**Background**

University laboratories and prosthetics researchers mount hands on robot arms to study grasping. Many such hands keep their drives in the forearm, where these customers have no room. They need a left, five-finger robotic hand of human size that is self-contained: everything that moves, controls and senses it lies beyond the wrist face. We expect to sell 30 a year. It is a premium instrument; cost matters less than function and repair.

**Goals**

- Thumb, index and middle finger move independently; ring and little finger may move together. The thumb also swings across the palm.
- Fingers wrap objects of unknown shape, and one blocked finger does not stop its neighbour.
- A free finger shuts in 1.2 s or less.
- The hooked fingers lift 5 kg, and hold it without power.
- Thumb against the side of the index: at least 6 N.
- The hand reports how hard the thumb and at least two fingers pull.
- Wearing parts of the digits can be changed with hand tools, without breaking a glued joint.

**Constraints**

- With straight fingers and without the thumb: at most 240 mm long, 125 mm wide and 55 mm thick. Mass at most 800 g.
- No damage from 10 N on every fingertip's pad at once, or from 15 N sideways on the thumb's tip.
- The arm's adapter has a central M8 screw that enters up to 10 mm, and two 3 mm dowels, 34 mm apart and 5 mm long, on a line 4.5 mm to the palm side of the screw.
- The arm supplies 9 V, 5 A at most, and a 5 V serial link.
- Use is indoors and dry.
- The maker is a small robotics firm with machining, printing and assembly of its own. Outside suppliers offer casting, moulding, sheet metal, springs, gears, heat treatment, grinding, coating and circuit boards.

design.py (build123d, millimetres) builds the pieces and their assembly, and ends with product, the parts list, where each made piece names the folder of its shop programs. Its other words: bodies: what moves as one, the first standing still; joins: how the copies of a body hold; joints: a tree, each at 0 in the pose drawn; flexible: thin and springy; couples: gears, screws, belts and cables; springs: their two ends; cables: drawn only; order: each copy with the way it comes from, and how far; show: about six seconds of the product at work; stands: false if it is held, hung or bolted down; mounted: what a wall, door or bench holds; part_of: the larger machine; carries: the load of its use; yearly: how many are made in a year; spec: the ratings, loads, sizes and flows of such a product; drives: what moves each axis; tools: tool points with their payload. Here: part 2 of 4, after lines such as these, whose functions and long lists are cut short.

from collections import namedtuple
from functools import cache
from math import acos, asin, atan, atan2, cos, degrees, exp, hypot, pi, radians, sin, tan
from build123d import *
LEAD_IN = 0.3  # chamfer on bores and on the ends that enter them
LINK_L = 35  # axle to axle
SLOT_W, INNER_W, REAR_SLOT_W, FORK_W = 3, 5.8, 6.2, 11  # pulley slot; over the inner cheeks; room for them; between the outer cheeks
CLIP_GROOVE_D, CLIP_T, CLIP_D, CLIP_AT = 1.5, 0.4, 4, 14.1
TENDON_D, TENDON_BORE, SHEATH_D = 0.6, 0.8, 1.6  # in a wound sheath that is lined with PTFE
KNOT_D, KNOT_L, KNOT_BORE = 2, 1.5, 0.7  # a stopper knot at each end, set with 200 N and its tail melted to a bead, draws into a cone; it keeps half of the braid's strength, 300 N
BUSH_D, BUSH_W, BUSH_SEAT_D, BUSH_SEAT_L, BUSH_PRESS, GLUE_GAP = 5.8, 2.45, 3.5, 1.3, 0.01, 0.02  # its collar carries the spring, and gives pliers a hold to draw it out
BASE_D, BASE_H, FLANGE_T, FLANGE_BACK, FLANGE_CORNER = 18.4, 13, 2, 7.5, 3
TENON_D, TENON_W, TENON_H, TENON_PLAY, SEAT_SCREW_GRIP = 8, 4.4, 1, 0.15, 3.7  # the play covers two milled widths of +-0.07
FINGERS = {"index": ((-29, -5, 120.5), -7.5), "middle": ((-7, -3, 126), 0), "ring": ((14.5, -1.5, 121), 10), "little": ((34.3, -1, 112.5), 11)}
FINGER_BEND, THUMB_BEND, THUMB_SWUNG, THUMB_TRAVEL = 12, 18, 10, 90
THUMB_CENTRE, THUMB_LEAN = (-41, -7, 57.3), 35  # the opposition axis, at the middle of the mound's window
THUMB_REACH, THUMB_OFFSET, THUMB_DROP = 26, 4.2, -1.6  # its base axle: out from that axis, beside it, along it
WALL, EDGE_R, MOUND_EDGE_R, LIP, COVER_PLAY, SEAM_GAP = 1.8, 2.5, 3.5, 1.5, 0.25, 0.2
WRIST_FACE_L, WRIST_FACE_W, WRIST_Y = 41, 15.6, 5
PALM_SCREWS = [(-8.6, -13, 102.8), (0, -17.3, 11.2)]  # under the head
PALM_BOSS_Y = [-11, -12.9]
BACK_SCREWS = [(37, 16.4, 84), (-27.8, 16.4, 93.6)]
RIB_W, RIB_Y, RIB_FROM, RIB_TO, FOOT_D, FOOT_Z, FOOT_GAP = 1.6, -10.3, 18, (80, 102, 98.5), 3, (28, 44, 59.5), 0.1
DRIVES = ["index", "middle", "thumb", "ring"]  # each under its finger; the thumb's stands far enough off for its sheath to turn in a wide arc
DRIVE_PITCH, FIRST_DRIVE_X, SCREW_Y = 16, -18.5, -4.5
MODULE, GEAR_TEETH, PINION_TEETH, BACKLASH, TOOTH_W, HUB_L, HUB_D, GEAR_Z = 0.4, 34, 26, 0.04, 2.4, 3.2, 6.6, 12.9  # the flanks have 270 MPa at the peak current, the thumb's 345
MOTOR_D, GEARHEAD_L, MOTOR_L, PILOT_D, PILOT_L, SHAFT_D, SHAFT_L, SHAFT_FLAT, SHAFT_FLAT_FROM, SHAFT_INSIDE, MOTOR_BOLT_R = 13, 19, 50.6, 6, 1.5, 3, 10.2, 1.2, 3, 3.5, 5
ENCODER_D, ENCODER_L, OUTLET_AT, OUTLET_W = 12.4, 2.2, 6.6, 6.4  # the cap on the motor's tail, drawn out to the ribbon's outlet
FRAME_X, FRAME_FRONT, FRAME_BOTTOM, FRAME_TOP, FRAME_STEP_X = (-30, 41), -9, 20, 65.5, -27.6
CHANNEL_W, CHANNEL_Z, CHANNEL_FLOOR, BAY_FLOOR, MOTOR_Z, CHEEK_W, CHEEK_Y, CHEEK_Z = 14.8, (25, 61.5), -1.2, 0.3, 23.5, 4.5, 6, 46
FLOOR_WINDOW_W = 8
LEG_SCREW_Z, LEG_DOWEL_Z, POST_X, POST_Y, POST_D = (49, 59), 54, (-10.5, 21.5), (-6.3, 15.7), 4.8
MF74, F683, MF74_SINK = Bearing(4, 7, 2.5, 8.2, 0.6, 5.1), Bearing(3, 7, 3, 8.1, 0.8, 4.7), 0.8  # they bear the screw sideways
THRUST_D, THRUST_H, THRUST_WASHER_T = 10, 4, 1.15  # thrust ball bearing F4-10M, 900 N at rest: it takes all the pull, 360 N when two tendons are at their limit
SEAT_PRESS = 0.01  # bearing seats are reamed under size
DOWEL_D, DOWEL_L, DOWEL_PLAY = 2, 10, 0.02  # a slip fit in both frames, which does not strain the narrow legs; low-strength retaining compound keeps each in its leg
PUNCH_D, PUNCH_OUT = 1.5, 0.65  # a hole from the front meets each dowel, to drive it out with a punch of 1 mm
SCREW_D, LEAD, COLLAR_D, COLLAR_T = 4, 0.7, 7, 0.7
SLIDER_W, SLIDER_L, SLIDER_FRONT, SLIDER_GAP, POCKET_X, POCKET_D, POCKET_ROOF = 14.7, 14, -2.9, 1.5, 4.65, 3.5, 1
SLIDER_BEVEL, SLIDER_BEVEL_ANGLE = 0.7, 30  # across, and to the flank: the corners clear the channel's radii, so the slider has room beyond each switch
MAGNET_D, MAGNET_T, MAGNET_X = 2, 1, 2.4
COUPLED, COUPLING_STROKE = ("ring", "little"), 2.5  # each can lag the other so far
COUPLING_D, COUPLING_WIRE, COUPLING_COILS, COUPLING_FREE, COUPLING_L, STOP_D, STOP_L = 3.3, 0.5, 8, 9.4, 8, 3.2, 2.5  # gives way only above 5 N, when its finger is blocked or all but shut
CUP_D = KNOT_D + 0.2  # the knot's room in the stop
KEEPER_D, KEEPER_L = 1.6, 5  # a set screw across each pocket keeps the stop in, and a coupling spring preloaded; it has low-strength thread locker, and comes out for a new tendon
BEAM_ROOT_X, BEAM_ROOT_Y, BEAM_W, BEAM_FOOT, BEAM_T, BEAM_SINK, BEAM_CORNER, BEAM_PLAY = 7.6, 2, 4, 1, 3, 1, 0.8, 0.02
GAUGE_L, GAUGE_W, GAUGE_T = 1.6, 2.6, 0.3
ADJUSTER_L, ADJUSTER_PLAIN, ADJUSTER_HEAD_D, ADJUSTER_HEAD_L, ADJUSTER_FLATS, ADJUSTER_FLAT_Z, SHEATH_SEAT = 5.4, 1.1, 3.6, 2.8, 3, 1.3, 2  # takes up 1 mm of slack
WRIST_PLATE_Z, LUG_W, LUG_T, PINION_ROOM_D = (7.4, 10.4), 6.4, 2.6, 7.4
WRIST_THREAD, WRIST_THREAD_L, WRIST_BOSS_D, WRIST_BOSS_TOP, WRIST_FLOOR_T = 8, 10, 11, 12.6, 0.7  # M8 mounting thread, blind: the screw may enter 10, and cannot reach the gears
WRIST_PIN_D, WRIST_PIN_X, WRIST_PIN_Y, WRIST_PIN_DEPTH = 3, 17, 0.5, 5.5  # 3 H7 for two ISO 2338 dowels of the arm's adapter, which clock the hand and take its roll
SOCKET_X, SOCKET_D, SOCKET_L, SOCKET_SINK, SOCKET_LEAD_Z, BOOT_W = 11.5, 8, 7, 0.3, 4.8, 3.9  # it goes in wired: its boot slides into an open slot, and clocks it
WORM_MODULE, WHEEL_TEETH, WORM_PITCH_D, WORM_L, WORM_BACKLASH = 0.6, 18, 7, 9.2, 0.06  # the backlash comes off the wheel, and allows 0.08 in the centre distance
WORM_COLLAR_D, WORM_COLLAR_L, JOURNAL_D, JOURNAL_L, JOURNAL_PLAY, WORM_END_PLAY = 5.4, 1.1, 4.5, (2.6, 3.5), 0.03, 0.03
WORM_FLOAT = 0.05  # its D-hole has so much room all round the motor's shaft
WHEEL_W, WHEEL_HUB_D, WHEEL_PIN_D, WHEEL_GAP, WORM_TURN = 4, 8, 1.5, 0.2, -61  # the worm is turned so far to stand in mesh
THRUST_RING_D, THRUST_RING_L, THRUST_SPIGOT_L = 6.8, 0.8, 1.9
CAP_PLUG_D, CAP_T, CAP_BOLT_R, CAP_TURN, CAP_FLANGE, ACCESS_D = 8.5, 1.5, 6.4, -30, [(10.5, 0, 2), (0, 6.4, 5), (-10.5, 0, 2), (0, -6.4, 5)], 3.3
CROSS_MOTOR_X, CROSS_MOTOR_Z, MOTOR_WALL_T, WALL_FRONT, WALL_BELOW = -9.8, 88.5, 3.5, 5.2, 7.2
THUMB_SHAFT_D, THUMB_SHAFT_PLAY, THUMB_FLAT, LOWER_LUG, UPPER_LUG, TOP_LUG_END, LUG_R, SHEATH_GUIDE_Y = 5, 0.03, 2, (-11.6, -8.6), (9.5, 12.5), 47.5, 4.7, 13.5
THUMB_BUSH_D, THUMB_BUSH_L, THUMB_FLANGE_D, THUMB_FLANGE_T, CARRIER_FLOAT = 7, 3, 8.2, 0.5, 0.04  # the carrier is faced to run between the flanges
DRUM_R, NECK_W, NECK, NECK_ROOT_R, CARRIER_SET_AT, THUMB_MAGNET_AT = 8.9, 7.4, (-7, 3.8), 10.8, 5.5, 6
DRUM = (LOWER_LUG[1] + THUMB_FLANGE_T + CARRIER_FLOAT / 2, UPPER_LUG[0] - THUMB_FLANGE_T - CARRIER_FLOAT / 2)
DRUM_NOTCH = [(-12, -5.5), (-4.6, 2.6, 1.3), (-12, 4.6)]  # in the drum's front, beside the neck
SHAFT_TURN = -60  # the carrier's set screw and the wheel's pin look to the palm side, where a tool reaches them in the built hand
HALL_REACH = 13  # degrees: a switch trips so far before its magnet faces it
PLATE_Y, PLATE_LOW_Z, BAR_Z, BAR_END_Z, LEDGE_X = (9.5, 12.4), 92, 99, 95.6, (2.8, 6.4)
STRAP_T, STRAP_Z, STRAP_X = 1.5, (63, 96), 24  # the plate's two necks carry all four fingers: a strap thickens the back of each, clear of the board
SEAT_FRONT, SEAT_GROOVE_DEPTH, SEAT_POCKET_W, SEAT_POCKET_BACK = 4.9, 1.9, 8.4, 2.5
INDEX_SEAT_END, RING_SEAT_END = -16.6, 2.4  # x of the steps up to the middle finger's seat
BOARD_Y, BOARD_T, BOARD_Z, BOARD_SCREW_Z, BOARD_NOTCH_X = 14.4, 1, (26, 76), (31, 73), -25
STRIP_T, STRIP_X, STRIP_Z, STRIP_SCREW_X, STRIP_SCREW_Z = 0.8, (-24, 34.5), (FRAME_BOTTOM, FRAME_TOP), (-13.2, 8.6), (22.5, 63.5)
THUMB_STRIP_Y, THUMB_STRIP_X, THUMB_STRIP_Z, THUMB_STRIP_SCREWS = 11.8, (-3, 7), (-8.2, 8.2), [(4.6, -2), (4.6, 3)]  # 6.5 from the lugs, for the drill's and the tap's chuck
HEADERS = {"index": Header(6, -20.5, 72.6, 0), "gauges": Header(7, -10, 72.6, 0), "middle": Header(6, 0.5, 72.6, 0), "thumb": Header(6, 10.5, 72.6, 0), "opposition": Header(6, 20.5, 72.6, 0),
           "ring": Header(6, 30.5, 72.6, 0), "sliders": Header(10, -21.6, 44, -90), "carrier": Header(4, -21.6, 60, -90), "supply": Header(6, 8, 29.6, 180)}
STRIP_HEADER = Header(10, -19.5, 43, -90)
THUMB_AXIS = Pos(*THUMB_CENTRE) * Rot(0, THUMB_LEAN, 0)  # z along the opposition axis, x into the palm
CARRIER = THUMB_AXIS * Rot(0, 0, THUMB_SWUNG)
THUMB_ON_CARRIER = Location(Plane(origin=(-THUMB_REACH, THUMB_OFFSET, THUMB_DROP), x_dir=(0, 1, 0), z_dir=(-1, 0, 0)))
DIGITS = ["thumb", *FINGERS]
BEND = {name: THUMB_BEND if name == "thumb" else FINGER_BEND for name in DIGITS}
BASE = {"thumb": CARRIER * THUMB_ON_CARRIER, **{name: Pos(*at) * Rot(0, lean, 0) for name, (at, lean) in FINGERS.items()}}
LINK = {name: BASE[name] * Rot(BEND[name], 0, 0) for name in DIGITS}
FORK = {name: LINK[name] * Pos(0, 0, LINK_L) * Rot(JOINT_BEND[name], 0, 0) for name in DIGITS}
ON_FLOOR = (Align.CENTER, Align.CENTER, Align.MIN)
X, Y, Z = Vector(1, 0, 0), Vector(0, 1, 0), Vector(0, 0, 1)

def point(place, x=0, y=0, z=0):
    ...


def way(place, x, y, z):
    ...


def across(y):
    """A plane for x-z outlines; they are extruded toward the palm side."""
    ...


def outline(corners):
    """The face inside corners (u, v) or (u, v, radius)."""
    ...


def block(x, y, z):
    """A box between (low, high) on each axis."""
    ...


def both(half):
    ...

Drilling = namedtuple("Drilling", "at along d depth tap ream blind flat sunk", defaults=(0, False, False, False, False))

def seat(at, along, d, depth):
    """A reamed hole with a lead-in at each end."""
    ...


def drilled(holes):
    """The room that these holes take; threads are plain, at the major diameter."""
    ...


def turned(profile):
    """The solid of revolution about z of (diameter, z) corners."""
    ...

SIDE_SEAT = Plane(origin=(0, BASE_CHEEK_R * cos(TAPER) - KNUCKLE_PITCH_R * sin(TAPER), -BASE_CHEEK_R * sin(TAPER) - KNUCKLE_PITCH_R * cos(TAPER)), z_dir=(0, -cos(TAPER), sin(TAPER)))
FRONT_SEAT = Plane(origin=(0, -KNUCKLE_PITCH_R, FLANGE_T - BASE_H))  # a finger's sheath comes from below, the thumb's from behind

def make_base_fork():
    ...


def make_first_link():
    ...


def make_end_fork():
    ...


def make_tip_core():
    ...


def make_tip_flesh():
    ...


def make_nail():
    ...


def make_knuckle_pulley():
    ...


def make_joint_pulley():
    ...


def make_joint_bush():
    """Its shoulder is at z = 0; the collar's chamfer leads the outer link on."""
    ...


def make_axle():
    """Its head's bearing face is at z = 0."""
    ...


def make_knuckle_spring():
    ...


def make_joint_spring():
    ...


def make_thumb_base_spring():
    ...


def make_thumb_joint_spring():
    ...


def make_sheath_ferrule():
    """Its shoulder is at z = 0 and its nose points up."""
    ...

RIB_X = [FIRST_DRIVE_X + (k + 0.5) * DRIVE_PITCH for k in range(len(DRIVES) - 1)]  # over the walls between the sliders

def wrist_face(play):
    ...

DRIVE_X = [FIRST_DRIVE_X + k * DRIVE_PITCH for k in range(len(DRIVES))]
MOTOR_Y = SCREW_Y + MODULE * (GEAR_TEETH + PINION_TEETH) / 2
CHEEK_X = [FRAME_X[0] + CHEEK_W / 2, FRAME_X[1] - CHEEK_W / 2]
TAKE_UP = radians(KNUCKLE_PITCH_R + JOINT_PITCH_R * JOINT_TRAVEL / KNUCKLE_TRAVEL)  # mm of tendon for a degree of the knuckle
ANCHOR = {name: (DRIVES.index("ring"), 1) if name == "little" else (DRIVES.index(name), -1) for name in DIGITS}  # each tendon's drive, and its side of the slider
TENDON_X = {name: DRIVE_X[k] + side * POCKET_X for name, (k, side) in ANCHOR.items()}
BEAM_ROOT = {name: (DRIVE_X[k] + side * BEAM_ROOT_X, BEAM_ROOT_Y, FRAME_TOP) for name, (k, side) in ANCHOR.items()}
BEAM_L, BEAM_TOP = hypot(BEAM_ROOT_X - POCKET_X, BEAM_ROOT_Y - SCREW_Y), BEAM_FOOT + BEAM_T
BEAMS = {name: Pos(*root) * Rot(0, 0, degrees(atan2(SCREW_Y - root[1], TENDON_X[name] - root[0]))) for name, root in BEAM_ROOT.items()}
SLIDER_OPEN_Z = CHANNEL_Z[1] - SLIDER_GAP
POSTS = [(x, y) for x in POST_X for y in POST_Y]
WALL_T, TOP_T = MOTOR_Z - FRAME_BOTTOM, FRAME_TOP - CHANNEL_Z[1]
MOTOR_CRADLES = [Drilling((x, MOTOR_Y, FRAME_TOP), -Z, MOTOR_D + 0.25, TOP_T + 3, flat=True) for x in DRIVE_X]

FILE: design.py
DRIVE_FRAME_HOLES = [
    *[Drilling((x, SCREW_Y, FRAME_BOTTOM), Z, MF74.flange_d + 0.1, MF74_SINK, ream=True, blind=True, flat=True) for x in DRIVE_X],
    *[hole for x in DRIVE_X for hole in seat((x, SCREW_Y, FRAME_BOTTOM + MF74_SINK), Z, MF74.d - SEAT_PRESS, FRAME_TOP - FRAME_BOTTOM - MF74_SINK)],
    *[Drilling((x, MOTOR_Y, FRAME_BOTTOM), Z, PILOT_D, WALL_T, ream=True) for x in DRIVE_X],
    *[Drilling((x + side * MOTOR_BOLT_R, MOTOR_Y, FRAME_BOTTOM), Z, 1.8, WALL_T) for x in DRIVE_X for side in (-1, 1)],
    *[Drilling((x, POST_Y[0], FRAME_BOTTOM), Z, 2.5, 4.8, tap=4.1, blind=True) for x in POST_X],
    *[Drilling((x, POST_Y[1], FRAME_BOTTOM), Z, 2.5, WALL_T, tap=WALL_T) for x in POST_X],
    *[Drilling((x, SCREW_Y, FRAME_TOP), -Z, 2 * TENDON_D, TOP_T) for x in TENDON_X.values()],
    *[Drilling(at, -Z, 2, 5.3, tap=4.6, blind=True) if name in (DRIVES[0], "little") else Drilling(at, -Z, 2, TOP_T, tap=TOP_T) for name, at in BEAM_ROOT.items()],
    *[Drilling((x, CHEEK_Y, z), -Y, 2, 5.2, tap=4.4, blind=True) for x in CHEEK_X for z in LEG_SCREW_Z],
    *[Drilling((x, CHEEK_Y, LEG_DOWEL_Z), -Y, DOWEL_D + DOWEL_PLAY, 4.8, ream=True, blind=True, sunk=True) for x in CHEEK_X],
    *[Drilling((x + out, FRAME_FRONT, LEG_DOWEL_Z), Y, PUNCH_D, CHEEK_Y - FRAME_FRONT - 4.6, blind=True) for x, out in zip(CHEEK_X, both(PUNCH_OUT))],
    *[Drilling((x, BOARD_Y, BOARD_SCREW_Z[0]), -Y, 2, 5.6, tap=4.8, blind=True) for x in CHEEK_X],
    *[Drilling((x, FRAME_FRONT, z), Y, 1.6, 3.6, tap=3, blind=True) for x, z in zip(STRIP_SCREW_X, STRIP_SCREW_Z[::-1])]]


def on_axis(x, s):
    """x and z of a place beside the thumb's axis."""
    p = point(THUMB_AXIS, x, 0, s)
    return p.X, p.Z


def beam_pocket(name):
    with BuildSketch() as pocket:
        RectangleRounded(BEAM_W + 2 * BEAM_PLAY, BEAM_W + 2 * BEAM_PLAY, BEAM_CORNER)
    return BEAMS[name] * pocket.face()


def make_drive_frame():
    (x0, x1), (z0, z1) = FRAME_X, CHANNEL_Z
    with BuildPart() as frame:
        add(block(FRAME_X, (FRAME_FRONT, BAY_FLOOR), (FRAME_BOTTOM, FRAME_TOP)))
        add(block(FRAME_X, (BAY_FLOOR, BOARD_Y), (FRAME_BOTTOM, MOTOR_Z)))  # the motors' wall
        with Locations(*[(x, POST_Y[1], FRAME_BOTTOM) for x in POST_X]):
            Box(POST_D, POST_D, WALL_T, align=ON_FLOOR)
        with Locations(*[(x, BOARD_Y, BOARD_SCREW_Z[0]) for x in CHEEK_X]):  # posts for the board
            Box(CHEEK_W, BOARD_Y, CHEEK_W, align=(Align.CENTER, Align.MAX, Align.CENTER))
        arch = [(x0, CHEEK_Z), (x0 + CHEEK_W, CHEEK_Z), (x0 + CHEEK_W, z1, 2.6), (x1 - CHEEK_W, z1, 2.6), (x1 - CHEEK_W, CHEEK_Z), (x1, CHEEK_Z), (x1, FRAME_TOP), (x0, FRAME_TOP)]
        extrude(across(CHEEK_Y) * outline(arch), amount=CHEEK_Y, dir=-Y)
        add(drilled(MOTOR_CRADLES), mode=Mode.SUBTRACT)
        add(block((x0, FRAME_STEP_X), (FRAME_FRONT, CHANNEL_FLOOR), (FRAME_BOTTOM, FRAME_TOP)), mode=Mode.SUBTRACT)  # room for the thumb's carrier
        add(THUMB_AXIS * block((-10, LUG_R + 0.5), both(30), (0, 20)), mode=Mode.SUBTRACT)  # and for its lug
        for x in DRIVE_X:
            a, b = x - CHANNEL_W / 2, x + CHANNEL_W / 2
            extrude(across(CHANNEL_FLOOR) * outline([(a, z0, 1.6), (b, z0, 1.6), (b, z1, 1.6), (a, z1, 1.6)]), amount=-FRAME_FRONT, dir=-Y, mode=Mode.SUBTRACT)
            a, b = x - FLOOR_WINDOW_W / 2, x + FLOOR_WINDOW_W / 2
            extrude(across(BAY_FLOOR) * outline([(a, z0 + 2, 3.1), (b, z0 + 2, 3.1), (b, z1 - 4, 3.1), (a, z1 - 4, 3.1)]), amount=BAY_FLOOR - CHANNEL_FLOOR, dir=-Y, mode=Mode.SUBTRACT)
        extrude([beam_pocket(name) for name in DIGITS], amount=BEAM_SINK, dir=-Z, mode=Mode.SUBTRACT)
        add(drilled(DRIVE_FRAME_HOLES), mode=Mode.SUBTRACT)
    return frame.part


WRIST_HOLES = [Drilling((0, WRIST_Y, 0), Z, WRIST_THREAD, WRIST_BOSS_TOP - WRIST_FLOOR_T, tap=WRIST_THREAD_L, blind=True, flat=True, sunk=True),
               Drilling((SOCKET_X, WRIST_Y, 0), Z, SOCKET_D + 0.1, SOCKET_L + SOCKET_SINK, blind=True, flat=True, sunk=True),
               *[Drilling((x, WRIST_PIN_Y, 0), Z, WRIST_PIN_D, WRIST_PIN_DEPTH, ream=True, blind=True, sunk=True) for x in both(WRIST_PIN_X)],
               Drilling((-SOCKET_X, WRIST_Y + 1.5, WRIST_PLATE_Z[1]), -Z, 9, WRIST_PLATE_Z[1] - WALL, blind=True, flat=True),  # for lightness
               *[Drilling((x, SCREW_Y, WRIST_PLATE_Z[1]), -Z, PINION_ROOM_D, 1.1, blind=True, flat=True) for x in DRIVE_X[1:3]],  # under two pinions' hubs
               *[Drilling((x, y, WRIST_PLATE_Z[0]), Z, 2.7, FRAME_BOTTOM - WRIST_PLATE_Z[0]) for x, y in POSTS],
               Drilling((SOCKET_X, WRIST_Y - WRIST_FACE_W / 2, SOCKET_L / 2), Y, 2, WRIST_FACE_W / 2 - 3, tap=WRIST_FACE_W / 2 - 3),
               Drilling((PALM_SCREWS[1][0], PALM_BOSS_Y[1], PALM_SCREWS[1][2]), Y, 2, LUG_T + 1.6, tap=LUG_T + 1.6)]
BOOT_SLOT = ((SOCKET_X - BOOT_W / 2 - 0.05, SOCKET_X + BOOT_W / 2 + 0.05), (WRIST_Y, WRIST_Y + WRIST_FACE_W / 2), (0, SOCKET_L + SOCKET_SINK))


def make_wrist_plate():
    (z0, z1), r, lug = WRIST_PLATE_Z, POST_D / 2, LUG_W / 2
    (xa, xb), front, back, edge = POST_X, POST_Y[0] - r, POST_Y[1] + r, WRIST_Y + WRIST_FACE_W / 2
    plate = [(xa - r, front, r), (-lug, front, 2.6), (-lug, PALM_BOSS_Y[1]), (lug, PALM_BOSS_Y[1]), (lug, front, 2.6), (xb + r, front, r), (xb + r, back, r - 0.1), (xb - r, back, r - 0.1),
             (xb - r, edge, 2.6), (xa + r, edge, 2.6), (xa + r, back, r - 0.1), (xa - r, back, r - 0.1)]
    with BuildPart() as wrist:
        extrude(wrist_face(0), amount=z0, dir=Z)
        extrude(Plane.XY.offset(z0) * outline(plate), amount=z1 - z0, dir=Z)
        with Locations(*[(x, y, z1) for x, y in POSTS]):
            Cylinder(r - 0.1, FRAME_BOTTOM - z1, align=ON_FLOOR)
        with Locations((0, WRIST_Y, z1)):  # closes the mounting thread
            Cylinder(WRIST_BOSS_D / 2, WRIST_BOSS_TOP - z1, align=ON_FLOOR)
        add(block(both(lug), (PALM_BOSS_Y[1], PALM_BOSS_Y[1] + LUG_T), (z1, PALM_SCREWS[1][2] + lug)))
        add([*drilled(WRIST_HOLES), block(*BOOT_SLOT)], mode=Mode.SUBTRACT)
    return wrist.part


SCREW_END, SCREW_COLLAR = GEAR_Z - HUB_L - FRAME_BOTTOM, -THRUST_H  # along the lead screw, from the frame's underside
SCREW_NUT = FRAME_TOP - FRAME_BOTTOM + F683.flange_t
SCREW_SHOULDER, SCREW_JOURNAL_TOP, SCREW_TIP, SCREW_THREAD_FROM = SCREW_NUT - F683.width - 0.3, SCREW_NUT - 1.1, SCREW_NUT + 1.8, 4.5  # the shoulder stands clear: the nut sets the end play
SCREW_FLAT_TO = GEAR_Z - FRAME_BOTTOM


def make_lead_screw():
    collar = SCREW_COLLAR - COLLAR_T
    with BuildPart() as screw:
        add(turned([(0, SCREW_END), (SHAFT_D - 0.6, SCREW_END), (SHAFT_D - 0.02, SCREW_END + 0.3), (SHAFT_D - 0.02, collar), (COLLAR_D, collar), (COLLAR_D, SCREW_COLLAR), (SCREW_D, SCREW_COLLAR),
                    (SCREW_D, SCREW_SHOULDER - 0.3), (SCREW_D - 0.6, SCREW_SHOULDER), (F683.bore, SCREW_SHOULDER), (F683.bore, SCREW_JOURNAL_TOP - 0.2), (F683.bore - 0.4, SCREW_JOURNAL_TOP),
                    (2, SCREW_JOURNAL_TOP), (2, SCREW_TIP - 0.25), (1.5, SCREW_TIP), (0, SCREW_TIP)]))
        add(block(both(2), (-2, -SHAFT_FLAT), (SCREW_END, SCREW_FLAT_TO)), mode=Mode.SUBTRACT)
    return screw.part


SLIDER_BACK, KEEPER_Z = CHANNEL_FLOOR - SCREW_Y - 0.1, -POCKET_ROOF - STOP_L - KEEPER_D / 2 - 0.02
KEEPERS = [(-POCKET_X, KEEPER_Z), *[(x, KEEPER_Z - COUPLING_L) for x in both(POCKET_X)]]  # behind a bare stop, and behind two on springs
SLIDER_HOLES = [Drilling((0, 0, -SLIDER_L), Z, SCREW_D, SLIDER_L, tap=SLIDER_L),
                *[Drilling((x, 0, -SLIDER_L), Z, POCKET_D, SLIDER_L - POCKET_ROOF, blind=True, flat=True) for x in both(POCKET_X)],
                *[Drilling((x, 0, 0), -Z, 0.9, POCKET_ROOF) for x in both(POCKET_X)],
                *[Drilling((x, SLIDER_FRONT, z), Y, KEEPER_D, SLIDER_BACK - SLIDER_FRONT, tap=SLIDER_BACK - SLIDER_FRONT) for x, z in KEEPERS],
                Drilling((MAGNET_X, SLIDER_FRONT, -SLIDER_L / 2), Y, MAGNET_D + 0.05, MAGNET_T, blind=True)]


def make_slider():
    with BuildPart() as slider:
        add(block(both(SLIDER_W / 2), (SLIDER_FRONT, SLIDER_BACK), (-SLIDER_L, 0)))
        for end in slider.faces().filter_by(Axis.Z):
            chamfer(end.edges().filter_by(Axis.Y), SLIDER_BEVEL, angle=90 - SLIDER_BEVEL_ANGLE, reference=end)
        chamfer(slider.edges().filter_by(Axis.Z), 0.4)
        add(drilled(SLIDER_HOLES), mode=Mode.SUBTRACT)
    return slider.part


def teeth(count, module, backlash, helix=0):
    """The section of an involute wheel with a tooth on +x; module and 20 degrees of pressure angle are normal to the tooth."""
    pitch_r, pressure = count * module / cos(radians(helix)) / 2, atan(tan(radians(20)) / cos(radians(helix)))
    base_r, root_r, tip_r = pitch_r * cos(pressure), pitch_r - 1.25 * module, pitch_r + module
    half = pi / (2 * count) - backlash / (2 * pitch_r) + tan(pressure) - pressure
    flank = [(r, half - tan(a := acos(min(base_r / r, 1))) + a) for r in (root_r + (tip_r - root_r) * k / 4 for k in range(5))]
    tooth = [(r, -a) for r, a in flank] + flank[::-1]
    return outline([(r * cos(a + 2 * pi * k / count), r * sin(a + 2 * pi * k / count)) for k in range(count) for r, a in tooth])


HUB_SET_HOLE = Drilling((0, -HUB_D / 2, TOOTH_W + HUB_L / 2), Y, 2, HUB_D / 2 - 1, tap=HUB_D / 2 - 1)


def spur_gear(count):
    with BuildPart() as gear:
        extrude(teeth(count, MODULE, BACKLASH), amount=TOOTH_W, dir=Z)
        Cylinder(HUB_D / 2, TOOTH_W + HUB_L, align=ON_FLOOR)
        Hole(SHAFT_D / 2)
        add(drilled([HUB_SET_HOLE]), mode=Mode.SUBTRACT)
    return gear.part


def make_motor_gear():
    return spur_gear(GEAR_TEETH)


def make_screw_pinion():
    return spur_gear(PINION_TEETH)


def make_coupling_spring():
    with BuildPart() as spring:
        Cylinder(COUPLING_D / 2, COUPLING_L, align=ON_FLOOR)
        Hole(COUPLING_D / 2 - COUPLING_WIRE)
    return spring.part


def make_tendon_stop():
    """A cup for the inner knot, which bears in the drill's cone; its mouth is at z = 0."""
    with BuildPart() as stop:
        Cylinder(STOP_D / 2, STOP_L, align=ON_FLOOR)
        Hole(KNOT_BORE / 2)
        add(drilled([Drilling((0, 0, 0), Z, CUP_D, KNOT_L, blind=True)]), mode=Mode.SUBTRACT)
    return stop.part


BEAM_HOLES = [Drilling((0, 0, -BEAM_SINK), Z, 2.1, BEAM_TOP + BEAM_SINK), Drilling((BEAM_L, 0, BEAM_FOOT), Z, 2.5, BEAM_T, tap=BEAM_T)]


def make_sensor_beam():
    """A cantilever that bears the sheath's end, and so bends with the tendon's pull; z = 0 on the frame's top."""
    w = BEAM_W / 2
    with BuildPart() as beam:
        extrude(Plane.XY.offset(BEAM_FOOT) * outline([(-w, -w, BEAM_CORNER), (BEAM_L, -w), (BEAM_L, w), (-w, w, BEAM_CORNER)]), amount=BEAM_T, dir=Z)
        with Locations((BEAM_L, 0, BEAM_FOOT)):
            Cylinder(w, BEAM_T, align=ON_FLOOR)
        with BuildSketch(Plane.XY.offset(-BEAM_SINK)):
            RectangleRounded(BEAM_W, BEAM_W, BEAM_CORNER)
        extrude(amount=BEAM_SINK + BEAM_FOOT)
        add(drilled(BEAM_HOLES), mode=Mode.SUBTRACT)
    return beam.part


def make_sheath_adjuster():
    """A hollow M2.5 screw; z = 0 under its head."""
    socket, floor = SHEATH_D + 0.1, ADJUSTER_HEAD_L - SHEATH_SEAT
    with BuildPart() as adjuster:
        add(turned([(TENDON_BORE, -ADJUSTER_L), (1.9, -ADJUSTER_L), (2.5, 0.3 - ADJUSTER_L), (2.5, 0), (ADJUSTER_HEAD_D, 0), (ADJUSTER_HEAD_D, ADJUSTER_HEAD_L), (socket, ADJUSTER_HEAD_L), (socket, floor), (TENDON_BORE, floor)]))
        with Locations(*[(x, 0, ADJUSTER_FLAT_Z) for x in both(ADJUSTER_FLATS / 2 + 1)]):  # flats for a spanner
            Box(2, ADJUSTER_HEAD_D, ADJUSTER_HEAD_L, align=ON_FLOOR, mode=Mode.SUBTRACT)
    return adjuster.part


# ---- Opposition drive and palm frame
LEAD_ANGLE = degrees(asin(WORM_MODULE / WORM_PITCH_D))  # under 5 degrees: it locks itself

WORM_LEAD, WHEEL_HELIX = pi * WORM_MODULE / cos(radians(LEAD_ANGLE)), THUMB_LEAN - LEAD_ANGLE
WORM_D, WORM_ROOT_D = WORM_PITCH_D + 2 * WORM_MODULE, WORM_PITCH_D - 2.5 * WORM_MODULE
WORM_ROOT_W = WORM_LEAD / 2 - 2.5 * WORM_MODULE * tan(radians(20))
WHEEL_PITCH_D = WHEEL_TEETH * WORM_MODULE / cos(radians(WHEEL_HELIX))
WHEEL_AT = (CROSS_MOTOR_Z - THUMB_CENTRE[2]) / cos(radians(THUMB_LEAN))
WHEEL_HUB_AT = WHEEL_AT - WHEEL_W / 2 - HUB_L
TOP_LUG = (WHEEL_AT + WHEEL_W / 2 + WHEEL_GAP + THUMB_FLANGE_T, TOP_LUG_END)
THUMB_SHAFT, THUMB_FLAT_SPAN = (LOWER_LUG[0], TOP_LUG[0] + THUMB_BUSH_L), (CARRIER_SET_AT - 2.5, CARRIER_SET_AT + 2.5)
CROSS_MOTOR_Y = THUMB_CENTRE[1] + (WORM_PITCH_D + WHEEL_PITCH_D) / 2
WORM_FROM = MOTOR_WALL_T + THRUST_RING_L + WORM_END_PLAY / 2 + WORM_COLLAR_L  # from the motor's face to the thread
WORM_SHOULDERS = (-WORM_COLLAR_L, WORM_L + WORM_COLLAR_L)  # along the worm, from its thread's start
WORM_ENDS = (WORM_SHOULDERS[0] - JOURNAL_L[0], WORM_SHOULDERS[1] + JOURNAL_L[1])
WORM_BORE, WORM_FLAT, WORM_FLAT_SPAN = SHAFT_D + 2 * WORM_FLOAT, SHAFT_FLAT + WORM_FLOAT, (SHAFT_FLAT_FROM + 0.4 - WORM_FROM, SHAFT_L - WORM_FROM)
CAP_AT = CROSS_MOTOR_X - FRAME_X[0]  # from the motor's face to the outside of the far wall
CAP_PLUG_L = CAP_AT - WORM_FROM - WORM_SHOULDERS[1] - WORM_END_PLAY / 2  # faced to give the end play
CAP_HOLES = [Drilling((x, 0, CAP_T), -Z, 1.8, CAP_T) for x in both(CAP_BOLT_R)]
CROSS_MOTOR = Location(Plane(origin=(CROSS_MOTOR_X, CROSS_MOTOR_Y, CROSS_MOTOR_Z), x_dir=Z, z_dir=-X))
WORM_CAP = CROSS_MOTOR * Pos(0, 0, CAP_AT) * Rot(0, 0, CAP_TURN)


def pin_hole(outside, z):
    return Drilling((outside / 2, 0, z), -X, WHEEL_PIN_D, outside)


def make_worm():
    """One left-hand start between two journals; a D-hole takes the motor's shaft."""
    top = WORM_ROOT_W / 2 + (WORM_D / 2 + 0.2 - WORM_ROOT_D / 2) * tan(radians(20))
    section = Plane.XZ * outline([(WORM_ROOT_D / 2, -WORM_ROOT_W / 2), (WORM_D / 2 + 0.2, -top), (WORM_D / 2 + 0.2, top), (WORM_ROOT_D / 2, WORM_ROOT_W / 2)])
    groove = Solid.sweep(section.face(), Edge.make_helix(WORM_LEAD, WORM_LEAD, WORM_PITCH_D / 2, lefthand=True), is_frenet=True)
    with BuildPart() as worm:
        Cylinder(WORM_D / 2, WORM_L, rotation=(0, 0, 45), align=ON_FLOOR)
        for k in range(-2, int(WORM_L / WORM_LEAD) + 2):
            add(Pos(0, 0, k * WORM_LEAD) * groove, mode=Mode.SUBTRACT)
        (near, far), (start, end), d = WORM_SHOULDERS, WORM_ENDS, JOURNAL_D - JOURNAL_PLAY
        add(turned([(0, start), (d - LEAD_IN, start), (d, start + LEAD_IN), (d, near), (WORM_COLLAR_D, near), (WORM_COLLAR_D, far), (d, far), (d, end - LEAD_IN), (d - LEAD_IN, end), (0, end)]))
        add(drilled([Drilling((0, 0, start), Z, WORM_BORE, end - start)])[0] - block(both(2), (-2, -WORM_FLAT), WORM_FLAT_SPAN), mode=Mode.SUBTRACT)
    return worm.part


def make_worm_wheel():
    """Right-hand helical teeth: its axis crosses the worm's at a slant."""
    twist = degrees(WHEEL_W * tan(radians(WHEEL_HELIX)) / (WHEEL_PITCH_D / 2))
    section = Rot(0, 0, -twist / 2) * teeth(WHEEL_TEETH, WORM_MODULE, WORM_BACKLASH, WHEEL_HELIX).face()
    with BuildPart() as wheel:
        add(Pos(0, 0, HUB_L) * Solid.extrude_linear_with_rotation(section, (0, 0, 0), WHEEL_W * Z, twist))
        Cylinder(WHEEL_HUB_D / 2, HUB_L, align=ON_FLOOR)
        Hole(THUMB_SHAFT_D / 2)
        add(drilled([pin_hole(WHEEL_HUB_D, HUB_L / 2)]), mode=Mode.SUBTRACT)
    return wheel.part


def make_thumb_shaft():
    (start, end), d = THUMB_SHAFT, THUMB_SHAFT_D - THUMB_SHAFT_PLAY
    with BuildPart() as shaft:
        add(turned([(0, start), (d, start), (d, end - LEAD_IN), (d - 2 * LEAD_IN, end), (0, end)]))
        add(block((THUMB_FLAT, d), both(d), THUMB_FLAT_SPAN), mode=Mode.SUBTRACT)
        add(drilled([pin_hole(d, WHEEL_HUB_AT + HUB_L / 2)]), mode=Mode.SUBTRACT)
    return shaft.part


def make_thumb_bush():
    """The flange's bearing face is at z = 0, and the bush reaches up into its lug."""
    d = THUMB_BUSH_D - GLUE_GAP
    with BuildPart() as bush:
        add(turned([(THUMB_SHAFT_D, -THUMB_FLANGE_T), (THUMB_FLANGE_D, -THUMB_FLANGE_T), (THUMB_FLANGE_D, 0), (d, 0), (d, THUMB_BUSH_L - LEAD_IN), (d - LEAD_IN, THUMB_BUSH_L), (THUMB_SHAFT_D, THUMB_BUSH_L)]))
    return bush.part


def make_thrust_ring():
    """The worm's near bearing, in the bore that centres the motor; its shoulder on the wall is at z = 0."""
    spigot = PILOT_D - GLUE_GAP
    with BuildPart() as ring:
        add(turned([(JOURNAL_D, -THRUST_SPIGOT_L), (spigot - LEAD_IN, -THRUST_SPIGOT_L), (spigot, LEAD_IN - THRUST_SPIGOT_L), (spigot, 0), (THRUST_RING_D, 0), (THRUST_RING_D, THRUST_RING_L),
                    (JOURNAL_D, THRUST_RING_L)]))
    return ring.part


def make_worm_cap():
    """The worm's far bearing, which closes the bore that the worm goes in by; its flange bears at z = 0."""
    plug = CAP_PLUG_D - GLUE_GAP
    with BuildPart() as cap:
        extrude(outline(CAP_FLANGE), amount=CAP_T, dir=Z)
        add(turned([(0, -CAP_PLUG_L), (plug - 2 * LEAD_IN, -CAP_PLUG_L), (plug, LEAD_IN - CAP_PLUG_L), (plug, 0), (0, 0)]))
        Hole(JOURNAL_D / 2)
        add(drilled(CAP_HOLES), mode=Mode.SUBTRACT)
    return cap.part


THUMB_MAGNETS = [Rot(0, 0, angle) * Pos(DRUM_R, 0, s) for angle, s in ((90 - THUMB_TRAVEL - HALL_REACH, -THUMB_MAGNET_AT), (90 + HALL_REACH, THUMB_MAGNET_AT))]  # for the opposed and the spread end
NECK_TOP, CARRIER_SCREW_AT = THUMB_REACH - BASE_H, 2.2
CARRIER_HOLES = [*seat((0, 0, DRUM[1]), -Z, THUMB_SHAFT_D, DRUM[1] - DRUM[0]),
                 Drilling((DRUM_R, THUMB_OFFSET, THUMB_DROP), -X, 4.8, DRUM_R - CARRIER_SCREW_AT, blind=True, flat=True),
                 Drilling((CARRIER_SCREW_AT, THUMB_OFFSET, THUMB_DROP), -X, 2.6, CARRIER_SCREW_AT + NECK_TOP),
                 Drilling(point(Rot(0, 0, SHAFT_TURN), DRUM_R, 0, CARRIER_SET_AT), way(Rot(0, 0, SHAFT_TURN), -1, 0, 0), 3, DRUM_R - 1, tap=DRUM_R - 1),
                 *[Drilling(point(at, 0.4), way(at, -1, 0, 0), MAGNET_D + 0.05, MAGNET_T + 0.5, blind=True) for at in THUMB_MAGNETS]]


def make_thumb_carrier():
    """A drum that fills the mound's window and rises to a neck for the thumb's base."""
    near, far = THUMB_OFFSET - NECK_W / 2, THUMB_OFFSET + NECK_W / 2
    with BuildPart() as carrier:
        with BuildSketch(Plane.XY.offset(DRUM[0])) as section:
            Circle(DRUM_R)
            Polygon((-NECK_TOP, near), (0, near), (-1, DRUM_R - 0.06), (-NECK_ROOT_R, far), (-NECK_TOP, far), align=None)
            fillet(section.vertices().sort_by_distance((-DRUM_R, near, 0))[0], 1.6)
        extrude(amount=DRUM[1] - DRUM[0])
        # The neck's flanks are straight cuts from two sides
        side = [(DRUM_R + 1, DRUM[0]), (1 - DRUM_R, DRUM[0]), (-NECK_ROOT_R, NECK[0], 1.6), (-NECK_TOP, NECK[0]), (-NECK_TOP, NECK[1]), (-NECK_ROOT_R, NECK[1], 1.6), (1 - DRUM_R, DRUM[1]), (DRUM_R + 1, DRUM[1])]
        extrude(across(0) * outline(side), amount=2 * DRUM_R, both=True, mode=Mode.INTERSECT)
        extrude(across(near) * outline(DRUM_NOTCH), amount=2 * DRUM_R, dir=-Y, mode=Mode.SUBTRACT)
        add(THUMB_ON_CARRIER * block(both((TENON_W + TENON_PLAY) / 2), both(10), (-BASE_H - TENON_H - 0.2, 0)), mode=Mode.SUBTRACT)
        add(drilled(CARRIER_HOLES), mode=Mode.SUBTRACT)
    return carrier.part


def seat_point(name, x):
    p = point(BASE[name], x, 0, -BASE_H)
    return p.X, p.Z


def seat_line(name, x):
    """The point of a finger's seat that lies at x."""
    x0, z0 = seat_point(name, 0)
    return x, z0 - (x - x0) * tan(radians(FINGERS[name][1]))


KNUCKLE_LINE = [seat_line("little", FRAME_X[1]), (*seat_line("little", 21.5), 2.6), seat_line("ring", 20), (*seat_line("ring", RING_SEAT_END), 2.6), seat_line("middle", 0.6), seat_line("middle", -14.6),
                (*seat_line("index", INDEX_SEAT_END), 2.6), seat_line("index", -35)]
KNUCKLE_BAR = [*KNUCKLE_LINE, (KNUCKLE_LINE[-1][0] + 0.8, BAR_Z), (15, BAR_Z, 3), (22, BAR_END_Z), (FRAME_X[1], BAR_END_Z)]
MOTOR_WALL_X = CROSS_MOTOR_X - MOTOR_WALL_T
LUG_FRONT, LUG_SPAN = THUMB_CENTRE[1] - LUG_R, UPPER_LUG[1] - LOWER_LUG[0]
MIDDLE_COUNTERBORE = Drilling((*FINGERS["middle"][0][:2], BAR_END_Z), Z, 5, FINGERS["middle"][0][2] - BASE_H - SEAT_SCREW_GRIP - BAR_END_Z, blind=True, flat=True)
# The three lugs are reamed in one pass, and so are the worm's two seats; both are placed from the plate's back
LUG_BORE = Drilling(point(THUMB_AXIS, 0, 0, LOWER_LUG[0]), way(THUMB_AXIS, 0, 0, 1), THUMB_BUSH_D, THUMB_SHAFT[1] + 1.2 - LOWER_LUG[0], ream=True, blind=True, sunk=True)
WORM_SEATS = [Drilling(point(WORM_CAP), X, CAP_PLUG_D, CHEEK_W, ream=True, sunk=True), Drilling(point(CROSS_MOTOR, z=MOTOR_WALL_T), X, PILOT_D, MOTOR_WALL_T, ream=True, flat=True)]
WORM_BAY = ((FRAME_X[0] + CHEEK_W, THUMB_CENTRE[1] + LUG_R, CROSS_MOTOR_Z - WALL_BELOW), (MOTOR_WALL_X, BOARD_Y, BAR_Z))  # open to the back
PALM_FRAME_HOLES = [
    *[Drilling(point(BASE[name], 0, 0, -BASE_H - SEAT_GROOVE_DEPTH), way(BASE[name], 0, 0, -1), 2.6, SEAT_SCREW_GRIP - SEAT_GROOVE_DEPTH) for name in FINGERS],
    Drilling(point(THUMB_AXIS, 0, SHEATH_GUIDE_Y, LOWER_LUG[0]), way(THUMB_AXIS, 0, 0, 1), 3, LUG_SPAN),
    *[Drilling(point(CROSS_MOTOR, x, 0, CAP_AT), X, ACCESS_D, CHEEK_W) for x in both(MOTOR_BOLT_R)],  # the motor's screws and their key pass here
    *[Drilling((MOTOR_WALL_X, CROSS_MOTOR_Y, CROSS_MOTOR_Z + z), X, 1.8, MOTOR_WALL_T) for z in both(MOTOR_BOLT_R)],
    *[Drilling(point(WORM_CAP, x), X, 1.6, CHEEK_W, tap=CHEEK_W) for x in both(CAP_BOLT_R)],
    Drilling((PALM_SCREWS[0][0], PALM_BOSS_Y[0], PALM_SCREWS[0][2]), Y, 2, 7, tap=7),
    *[Drilling(point(THUMB_AXIS, x, THUMB_STRIP_Y, s), Y, 1.6, 3.8, tap=3.1, blind=True) for x, s in THUMB_STRIP_SCREWS],
    *[Drilling((x, PLATE_Y[1], z), -Y, 2.2, PLATE_Y[1] - CHEEK_Y) for x in CHEEK_X for z in LEG_SCREW_Z],
    *[Drilling((x, PLATE_Y[1], LEG_DOWEL_Z), -Y, DOWEL_D + DOWEL_PLAY, PLATE_Y[1] - CHEEK_Y, ream=True, sunk=True) for x in CHEEK_X],
    *[Drilling((x, BOARD_Y, BOARD_SCREW_Z[1]), -Y, 2, BOARD_Y - floor, tap=BOARD_Y - floor) for x, floor in zip(CHEEK_X, (PLATE_Y[0], CHEEK_Y))],
    *[Drilling((x, BOARD_Y, z), -Y, 2, 5.3, tap=4.6, blind=True) if x < MOTOR_WALL_X else Drilling((x, BOARD_Y, z), -Y, 2, BOARD_Y - PLATE_Y[0], tap=BOARD_Y - PLATE_Y[0]) for x, y, z in BACK_SCREWS]]


def make_palm_frame():
    """A plate behind the opposition drive, with the knuckle bar, the worm's two walls and the thumb's three lugs; it stands on two legs."""
    (x0, x1), (front, back) = FRAME_X, PLATE_Y
    left, (bay_x, lug_back, wall_z) = KNUCKLE_LINE[-1][0], WORM_BAY[0]
    plate = [(x1 - CHEEK_W, CHEEK_Z), (x1, CHEEK_Z), *KNUCKLE_LINE, (left + 2.4, 84, 8), on_axis(-LUG_R, UPPER_LUG[1]), on_axis(-LUG_R, LOWER_LUG[0]), on_axis(LUG_R, LOWER_LUG[0]),
             (x0, CHEEK_Z), (bay_x, CHEEK_Z), (bay_x, wall_z), (CROSS_MOTOR_X + 4, wall_z, 3), (CROSS_MOTOR_X + 10, PLATE_LOW_Z, 3), (24, PLATE_LOW_Z, 4), (x1 - CHEEK_W - 3, wall_z, 3), (x1 - CHEEK_W, wall_z - 4, 4)]
    walls = [(x0, wall_z), (CROSS_MOTOR_X, wall_z), (CROSS_MOTOR_X, BAR_Z, 2.6), (CROSS_MOTOR_X + 4, BAR_Z), (CROSS_MOTOR_X + 4, BAR_Z + 1), (x0 - 3, BAR_Z + 1), (x0 - 3, BAR_Z), (x0, BAR_Z, 2.6)]
    bay = [(bay_x, wall_z), (MOTOR_WALL_X, wall_z), (MOTOR_WALL_X, BAR_Z, 2.6), (bay_x, BAR_Z, 2.6)]
    (xa, za), (xb, zb) = on_axis(-LUG_R, TOP_LUG[0]), on_axis(LUG_R, TOP_LUG[0])
    web = [(xa, za), (xb, zb), (CROSS_MOTOR_X, zb), (CROSS_MOTOR_X, BAR_Z + 1), (xa, BAR_Z + 1)]
    thumb_leg = [(x0, CHEEK_Z), (x0 + CHEEK_W, CHEEK_Z), (x0 + CHEEK_W, LEG_SCREW_Z[1] + 2.5), on_axis(LUG_R, UPPER_LUG[1]), on_axis(LUG_R, LOWER_LUG[0])]
    ledge = [(0, LOWER_LUG[1]), (LEDGE_X[0], LOWER_LUG[1], 2.6), (LEDGE_X[0], UPPER_LUG[0], 2.6), (0, UPPER_LUG[0]), (LUG_R, UPPER_LUG[1]), (LEDGE_X[1], UPPER_LUG[0] - 1), (LEDGE_X[1], LOWER_LUG[1]),
             (LUG_R, LOWER_LUG[0])]
    with BuildPart() as frame:
        extrude(across(back) * outline(plate), amount=back - front, dir=-Y)
        with BuildSketch(across(back)):  # the straps
            add(outline(plate))
            with Locations((bay_x, STRAP_Z[0])):
                Rectangle(STRAP_X - bay_x, BAR_Z - STRAP_Z[0], align=Align.MIN, mode=Mode.SUBTRACT)
            with Locations((0, STRAP_Z[0])):
                Rectangle(4 * x1, STRAP_Z[1] - STRAP_Z[0], align=(Align.CENTER, Align.MIN), mode=Mode.INTERSECT)
        extrude(amount=STRAP_T, dir=Y)
        extrude(across(front) * outline(KNUCKLE_BAR), amount=front - PALM_BOSS_Y[0], dir=-Y)
        for name, zone in (("index", (left - 1, INDEX_SEAT_END)), ("middle", (INDEX_SEAT_END, RING_SEAT_END)), ("little", (RING_SEAT_END, x1))):  # the sheaths pass in front of the bar
            add(block(zone, (LUG_FRONT, FINGERS[name][0][1] - SEAT_FRONT), (BAR_END_Z - 1, 130)), mode=Mode.SUBTRACT)
        add(drilled([Drilling((PALM_SCREWS[0][0], PALM_BOSS_Y[0], PALM_SCREWS[0][2]), Y, 5, 4)]))
        extrude(across(front) * outline(walls), amount=front - CROSS_MOTOR_Y + WALL_FRONT, dir=-Y)
        extrude(across(back) * outline(bay), amount=2 * back, dir=-Y, mode=Mode.SUBTRACT)
        extrude(across(lug_back) * outline(web), amount=lug_back - FINGERS["middle"][0][1] + SEAT_FRONT, dir=-Y)  # ties the top lug to the bar and the motor's wall
        add(THUMB_AXIS * block(both(LUG_R), both(LUG_R), TOP_LUG))
        add(block((xa, INDEX_SEAT_END), (FINGERS["index"][0][1] - SEAT_FRONT, lug_back), (za, BAR_Z + 1)) - THUMB_AXIS * block(both(LUG_R), both(LUG_R), (0, TOP_LUG[0])))
        extrude(across(front) * outline(thumb_leg), amount=front - CHEEK_Y, dir=-Y)
        add(block((x1 - CHEEK_W, x1), (CHEEK_Y, front), (CHEEK_Z, BOARD_Z[1])))
        add([THUMB_AXIS * block(both(LUG_R), (-LUG_R, front - THUMB_CENTRE[1]), lug) for lug in (LOWER_LUG, UPPER_LUG)])
        extrude(THUMB_AXIS * (across(THUMB_STRIP_Y) * outline(ledge)), amount=front - THUMB_CENTRE[1] - THUMB_STRIP_Y, dir=Y)  # for the switch strip
        bosses = [(x, BOARD_SCREW_Z[1]) for x in CHEEK_X] + [(x, z) for x, y, z in BACK_SCREWS]
        add(drilled([Drilling((x, back, z), Y, CHEEK_W - 0.3, BOARD_Y - back) for x, z in bosses]))
        for name in FINGERS:
            base, w, floor = BASE[name] * Pos(0, 0, -BASE_H), (TENON_W + TENON_PLAY) / 2, -SEAT_GROOVE_DEPTH
            extrude(base * (across(TENON_D / 2 + 0.3) * outline([(-w, 1), (-w, floor, 1.1), (w, floor, 1.1), (w, 1)])), amount=BASE_D, dir=-Y, mode=Mode.SUBTRACT)  # the tenon's groove
            if name != "middle":  # room for the screw's head
                w, roof = SEAT_POCKET_W / 2, -SEAT_SCREW_GRIP
                extrude(base * (across(SEAT_POCKET_BACK) * outline([(-w, -11), (w, -11), (w, roof, 1.6), (-w, roof, 1.6)])), amount=BASE_D, dir=-Y, mode=Mode.SUBTRACT)
        add(drilled([MIDDLE_COUNTERBORE, LUG_BORE, *WORM_SEATS, *PALM_FRAME_HOLES]), mode=Mode.SUBTRACT)
    return frame.part


# ---- Boards. Their x is the hand's; the control board looks to the back, and so do the strip's switches
CONTROL_BOARD = Location(Plane(origin=(0, BOARD_Y, 0), x_dir=X, z_dir=Y))
SLIDER_STRIP = Location(Plane(origin=(0, FRAME_FRONT - STRIP_T, 0), x_dir=X, z_dir=Y))
THUMB_STRIP = THUMB_AXIS * Location(Plane(origin=(0, THUMB_STRIP_Y, 0), x_dir=X, z_dir=-Y))
BOARD_OUTLINE = [(u, -v) for u, v in [(FRAME_X[0] - 0.3, BOARD_Z[0]), (FRAME_X[1] + 0.2, BOARD_Z[0]), (FRAME_X[1] + 0.2, BOARD_Z[1]), (FRAME_X[0] - 0.3, BOARD_Z[1]), (FRAME_X[0] - 0.3, 69.5),
                                      (BOARD_NOTCH_X, 66), (BOARD_NOTCH_X, 36.5), (FRAME_X[0] - 0.3, 34.5)]]
BOARD_HOLES = [(x, -z) for x in CHEEK_X for z in BOARD_SCREW_Z]
STRIP_OUTLINE = [(u, -v) for u, v in [(STRIP_X[0], STRIP_Z[0]), (STRIP_X[1], STRIP_Z[0]), (STRIP_X[1], STRIP_Z[1]), (STRIP_X[0], STRIP_Z[1])]]
STRIP_HOLES = [(x, -z) for x, z in zip(STRIP_SCREW_X, STRIP_SCREW_Z[::-1])]
FOOT_HOLES, FOOT_HOLE_D = [(x, -z) for x in RIB_X for z in FOOT_Z], FOOT_D + 0.6
THUMB_STRIP_OUTLINE = [(THUMB_STRIP_X[i], THUMB_STRIP_Z[j]) for i, j in ((0, 0), (1, 0), (1, 1), (0, 1))]


def bare_board(corners, thickness, holes, hole_d):
    with BuildPart() as board:
        extrude(outline(corners), amount=thickness, dir=Z)
        with Locations(*holes):
            Hole(hole_d / 2)
    return board.part


def make_control_board():
    return bare_board(BOARD_OUTLINE, BOARD_T, BOARD_HOLES, 2.2)


def make_slider_switch_board():
    with BuildPart() as board:
        add(bare_board(STRIP_OUTLINE, STRIP_T, STRIP_HOLES, 1.8))
        with Locations(*FOOT_HOLES):
            Hole(FOOT_HOLE_D / 2)
    return board.part


def make_thumb_switch_board():
    return bare_board(THUMB_STRIP_OUTLINE, STRIP_T, THUMB_STRIP_SCREWS, 1.8)


# ---- Bought parts
def make_gearmotor():
    """Planetary head and motor behind the face at z = 0."""
    tail, seam = ENCODER_L - MOTOR_L, -GEARHEAD_L
    with BuildPart() as motor:
        add(turned([(0, tail), (MOTOR_D, tail), (MOTOR_D, seam - 0.5), (MOTOR_D - 0.6, seam - 0.5), (MOTOR_D - 0.6, seam), (MOTOR_D, seam), (MOTOR_D, 0),
                    (PILOT_D - 0.02, 0), (PILOT_D - 0.02, PILOT_L), (SHAFT_D + 0.06, PILOT_L), (SHAFT_D + 0.06, 0.05 - SHAFT_INSIDE), (PILOT_D + 0.2, 0.05 - SHAFT_INSIDE),
                    (PILOT_D + 0.2, -SHAFT_INSIDE - 1.6), (0, -SHAFT_INSIDE - 1.6)]))
        add(drilled([Drilling((x, 0, 0), -Z, 1.6, 4.2) for x in both(MOTOR_BOLT_R)]), mode=Mode.SUBTRACT)
    return motor.part


def make_encoder_cap():
    """Its outlet looks to -x."""
    r, w = ENCODER_D / 2, OUTLET_W / 2
    x, y = -r / 2, r * cos(radians(30))
    with BuildPart() as cap:
        with BuildSketch(Plane.XY.offset(-MOTOR_L)):
            Circle(r)
            add(outline([(x, y), (-OUTLET_AT, w, 0.5), (-OUTLET_AT, -w, 0.5), (x, -y)]))
        extrude(amount=ENCODER_L)
    return cap.part


def make_gearmotor_shaft():
    """It is one with the gearhead's last planet carrier."""
    d = SHAFT_D - 0.02
    with BuildPart() as shaft:
        add(turned([(0, -SHAFT_INSIDE - 1.5), (PILOT_D, -SHAFT_INSIDE - 1.5), (PILOT_D, -SHAFT_INSIDE), (d, -SHAFT_INSIDE), (d, SHAFT_L - 0.3), (SHAFT_D - 0.6, SHAFT_L), (0, SHAFT_L)]))
        add(block(both(2), (-2, -SHAFT_FLAT), (SHAFT_FLAT_FROM, SHAFT_L)), mode=Mode.SUBTRACT)
    return shaft.part


def outer_ring(size):
    """The flange's bearing face is at z = 0, and the ring reaches up into its seat."""
    inside, t, top = size.ring_d + 0.1, size.flange_t, size.width - size.flange_t
    return turned([(inside, -t), (size.flange_d, -t), (size.flange_d, 0), (size.d, 0), (size.d, top - 0.15), (size.d - 0.3, top), (inside, top)])


def inner_ring(size):
    t, top = size.flange_t, size.width - size.flange_t
    return turned([(size.bore, -t), (size.ring_d, -t), (size.ring_d, top), (size.bore, top)])


def screw(d, length, head, key=0):
    """head: (diameter, z) corners from the bearing face up; key: across the socket's flats, or 0 for a cross recess."""
    top = head[-1][1]
    with BuildPart() as part:
        add(turned([(0, -length), (0.76 * d, -length), (d, 0.12 * d - length), (d, 0), *head, (0, top)]))
        with BuildSketch(Plane.XY.offset(top)):
            if key:
                RegularPolygon(key / 2, 6, major_radius=False)
            else:
                Rectangle(d, d / 4)
                Rectangle(d / 4, d)
        extrude(amount=-0.55 * (top or d), mode=Mode.SUBTRACT)
    return part.part


def cap_screw(d, length):
    head_d, key = {1.6: (3, 1.5), 2: (3.8, 1.5), 2.5: (4.5, 2)}[d]
    return screw(d, length, [(head_d, 0), (head_d, 0.9 * d), (head_d - 0.15 * d, d)], key)


def pan_screw(d, length):
    return screw(d, length, [(2 * d, 0), (2 * d, 0.36 * d), (1.2 * d, 0.8 * d)])


def button_screw(length):
    return screw(2.5, length, [(4.7, 0), (4.7, 0.2), (4.3, 0.56), (1.9, 1.4)], 1.5)


def set_screw(d, length):
    return screw(d, length, [(0.9 * d, 0)], {1.6: 0.7, 2: 0.9, 3: 1.5}[d])


def thin_nut(d):
    with BuildPart() as nut:
        with BuildSketch():
            RegularPolygon(d, 6, major_radius=False)
        extrude(amount=d / 2)
        Hole(d / 2)
    return nut.part


def disc(d, height, bore=0):
    return turned([(bore, 0), (d, 0), (d, height), (bore, height)])


def make_axle_clip():
    with BuildPart() as clip:
        add(disc(CLIP_D, CLIP_T, CLIP_GROOVE_D))
        add(block((0, CLIP_D), both(0.43 * CLIP_GROOVE_D), (0, CLIP_T)), mode=Mode.SUBTRACT)
    return clip.part


def make_wrist_socket():
    with BuildPart() as socket:
        Cylinder(SOCKET_D / 2, SOCKET_L, align=ON_FLOOR)
        Cylinder(SOCKET_D / 2 - 1, 3, align=ON_FLOOR, mode=Mode.SUBTRACT)
        with PolarLocations(1.7, 6):
            Cylinder(0.35, 3, align=ON_FLOOR)
        add(block(both(0.5), (SOCKET_D / 2 - 1.6, SOCKET_D / 2 - 0.5), (0, 3)))  # key
        add(block(both(BOOT_W / 2), (SOCKET_D / 2 - 0.8, WRIST_FACE_W / 2), (0, SOCKET_L)))  # boot of the side exit
    return socket.part


def make_strain_gauge():
    with BuildPart() as gauge:
        Box(GAUGE_L, GAUGE_W, GAUGE_T, align=ON_FLOOR)
    return gauge.part


# JST SH (1 mm pitch) and Molex Pico-Lock (1.5 mm pitch): a header's mouth looks to -y
def header(pins, pitch=1, height=2.9):
    half = (pins * pitch + 2) / 2
    with BuildPart() as part:
        add(block(both(half), (-2.6, 1.7), (0, height)))
        add(block(both(half - 0.6), (-2.6, 0.4), (0.4, height - 0.4)), mode=Mode.SUBTRACT)
    return part.part


def plug(pins, pitch=1, height=2.9):
    half = (pins * pitch + 2) / 2
    with BuildPart() as part:
        add(block(both(half - 0.58), (-2.6, 0.4), (0.4, height - 0.4)))
        add(block(both(half - 0.2), (-4.6, -2.6), (0.2, height - 0.1)))
    return part.part


# ---- Where things stand
ALONG_AXLE, UPSIDE_DOWN = Rot(0, 90, 0), Rot(0, 180, 0)
HINGES = [(inner, outer) for name in DIGITS for inner, outer in ((BASE[name], LINK[name]), (LINK[name] * Pos(0, 0, LINK_L), FORK[name]))]
GAPS = (-FORK_W / 2, INNER_W / 2)  # where the two spring rooms of a joint begin
SLIDER = {name: Pos(x, SCREW_Y, SLIDER_OPEN_Z - TAKE_UP * BEND[name]) for name, x in zip(DRIVES, DRIVE_X)}
LEAD_SCREWS = [Pos(x, SCREW_Y, FRAME_BOTTOM) * Rot(0, 0, 180 / PINION_TEETH) for x in DRIVE_X]
MOTORS = [*[Pos(x, MOTOR_Y, MOTOR_Z) * Rot(180, 0, 0) for x in DRIVE_X], CROSS_MOTOR]
MOTOR_SHAFTS = [*MOTORS[:-1], CROSS_MOTOR * Rot(0, 0, WORM_TURN)]
ENCODERS = [*[at * Rot(0, 0, -90) for at in MOTORS[:-1]], CROSS_MOTOR]
GEARS = [Pos(x, MOTOR_Y, GEAR_Z) * Rot(0, 0, 180) for x in DRIVE_X]
PINIONS = [at * Pos(0, 0, GEAR_Z + TOOTH_W - FRAME_BOTTOM) * UPSIDE_DOWN for at in LEAD_SCREWS]
THUMB_SPINDLE = CARRIER * Rot(0, 0, SHAFT_TURN)
WORM, WHEEL = MOTOR_SHAFTS[-1] * Pos(0, 0, WORM_FROM), THUMB_SPINDLE * Pos(0, 0, WHEEL_HUB_AT)
THUMB_BUSHES = [THUMB_AXIS * Pos(0, 0, LOWER_LUG[1]) * UPSIDE_DOWN, *[THUMB_AXIS * Pos(0, 0, lug[0]) for lug in (UPPER_LUG, TOP_LUG)]]
MF74_SEATS = [Pos(x, SCREW_Y, FRAME_BOTTOM + MF74_SINK) for x in DRIVE_X]
F683_SEATS = [Pos(x, SCREW_Y, FRAME_TOP) * UPSIDE_DOWN for x in DRIVE_X]

ADJUSTER_Z = FRAME_TOP + BEAM_FOOT + 0.1 + ADJUSTER_L
POCKET = {name: SLIDER[DRIVES[k]] * Pos(side * POCKET_X, 0, -POCKET_ROOF) for name, (k, side) in ANCHOR.items()}
STOPS = {name: POCKET[name] * Pos(0, 0, -STOP_L - COUPLING_L * (name in COUPLED)) for name in DIGITS}
FERRULES = {name: BASE[name] * (SIDE_SEAT if name == "thumb" else FRONT_SEAT).location for name in DIGITS}
GAUGED, GAUGE_X = DIGITS[:4], BEAM_L / 2 - 0.5
GAUGES = [Pos(GAUGE_X, 0, BEAM_TOP), Pos(GAUGE_X, 0, BEAM_FOOT) * UPSIDE_DOWN]  # one is stretched and one squeezed: a half bridge, in which warmth cancels


def facing(at, outward):
    """The place of a screw whose head looks outward."""
    return Plane(origin=at, z_dir=outward).location


def header_place(board, thickness, h):
    return board * Pos(h.x, -h.z, thickness) * Rot(0, 0, h.turn)


HEADER_AT = {name: header_place(CONTROL_BOARD, BOARD_T, h) for name, h in HEADERS.items()}
HEADER_AT["strip"] = SLIDER_STRIP * Pos(STRIP_HEADER.x, -STRIP_HEADER.z, 0) * Rot(0, 0, STRIP_HEADER.turn) * UPSIDE_DOWN
SIX_WAY = [name for name, h in HEADERS.items() if h.pins == 6 and name != "supply"]
TEN_WAY = ["sliders", "strip"]

if __name__ == "__main__":
    base_fork, first_link, end_fork, tip_core, tip_flesh, nail = make_base_fork(), make_first_link(), make_end_fork(), make_tip_core(), make_tip_flesh(), make_nail()
    knuckle_pulley, joint_pulley, bush, axle, clip, ferrule = make_knuckle_pulley(), make_joint_pulley(), make_joint_bush(), make_axle(), make_axle_clip(), make_sheath_ferrule()
    knuckle_spring, joint_spring, thumb_base_spring, thumb_joint_spring = make_knuckle_spring(), make_joint_spring(), make_thumb_base_spring(), make_thumb_joint_spring()
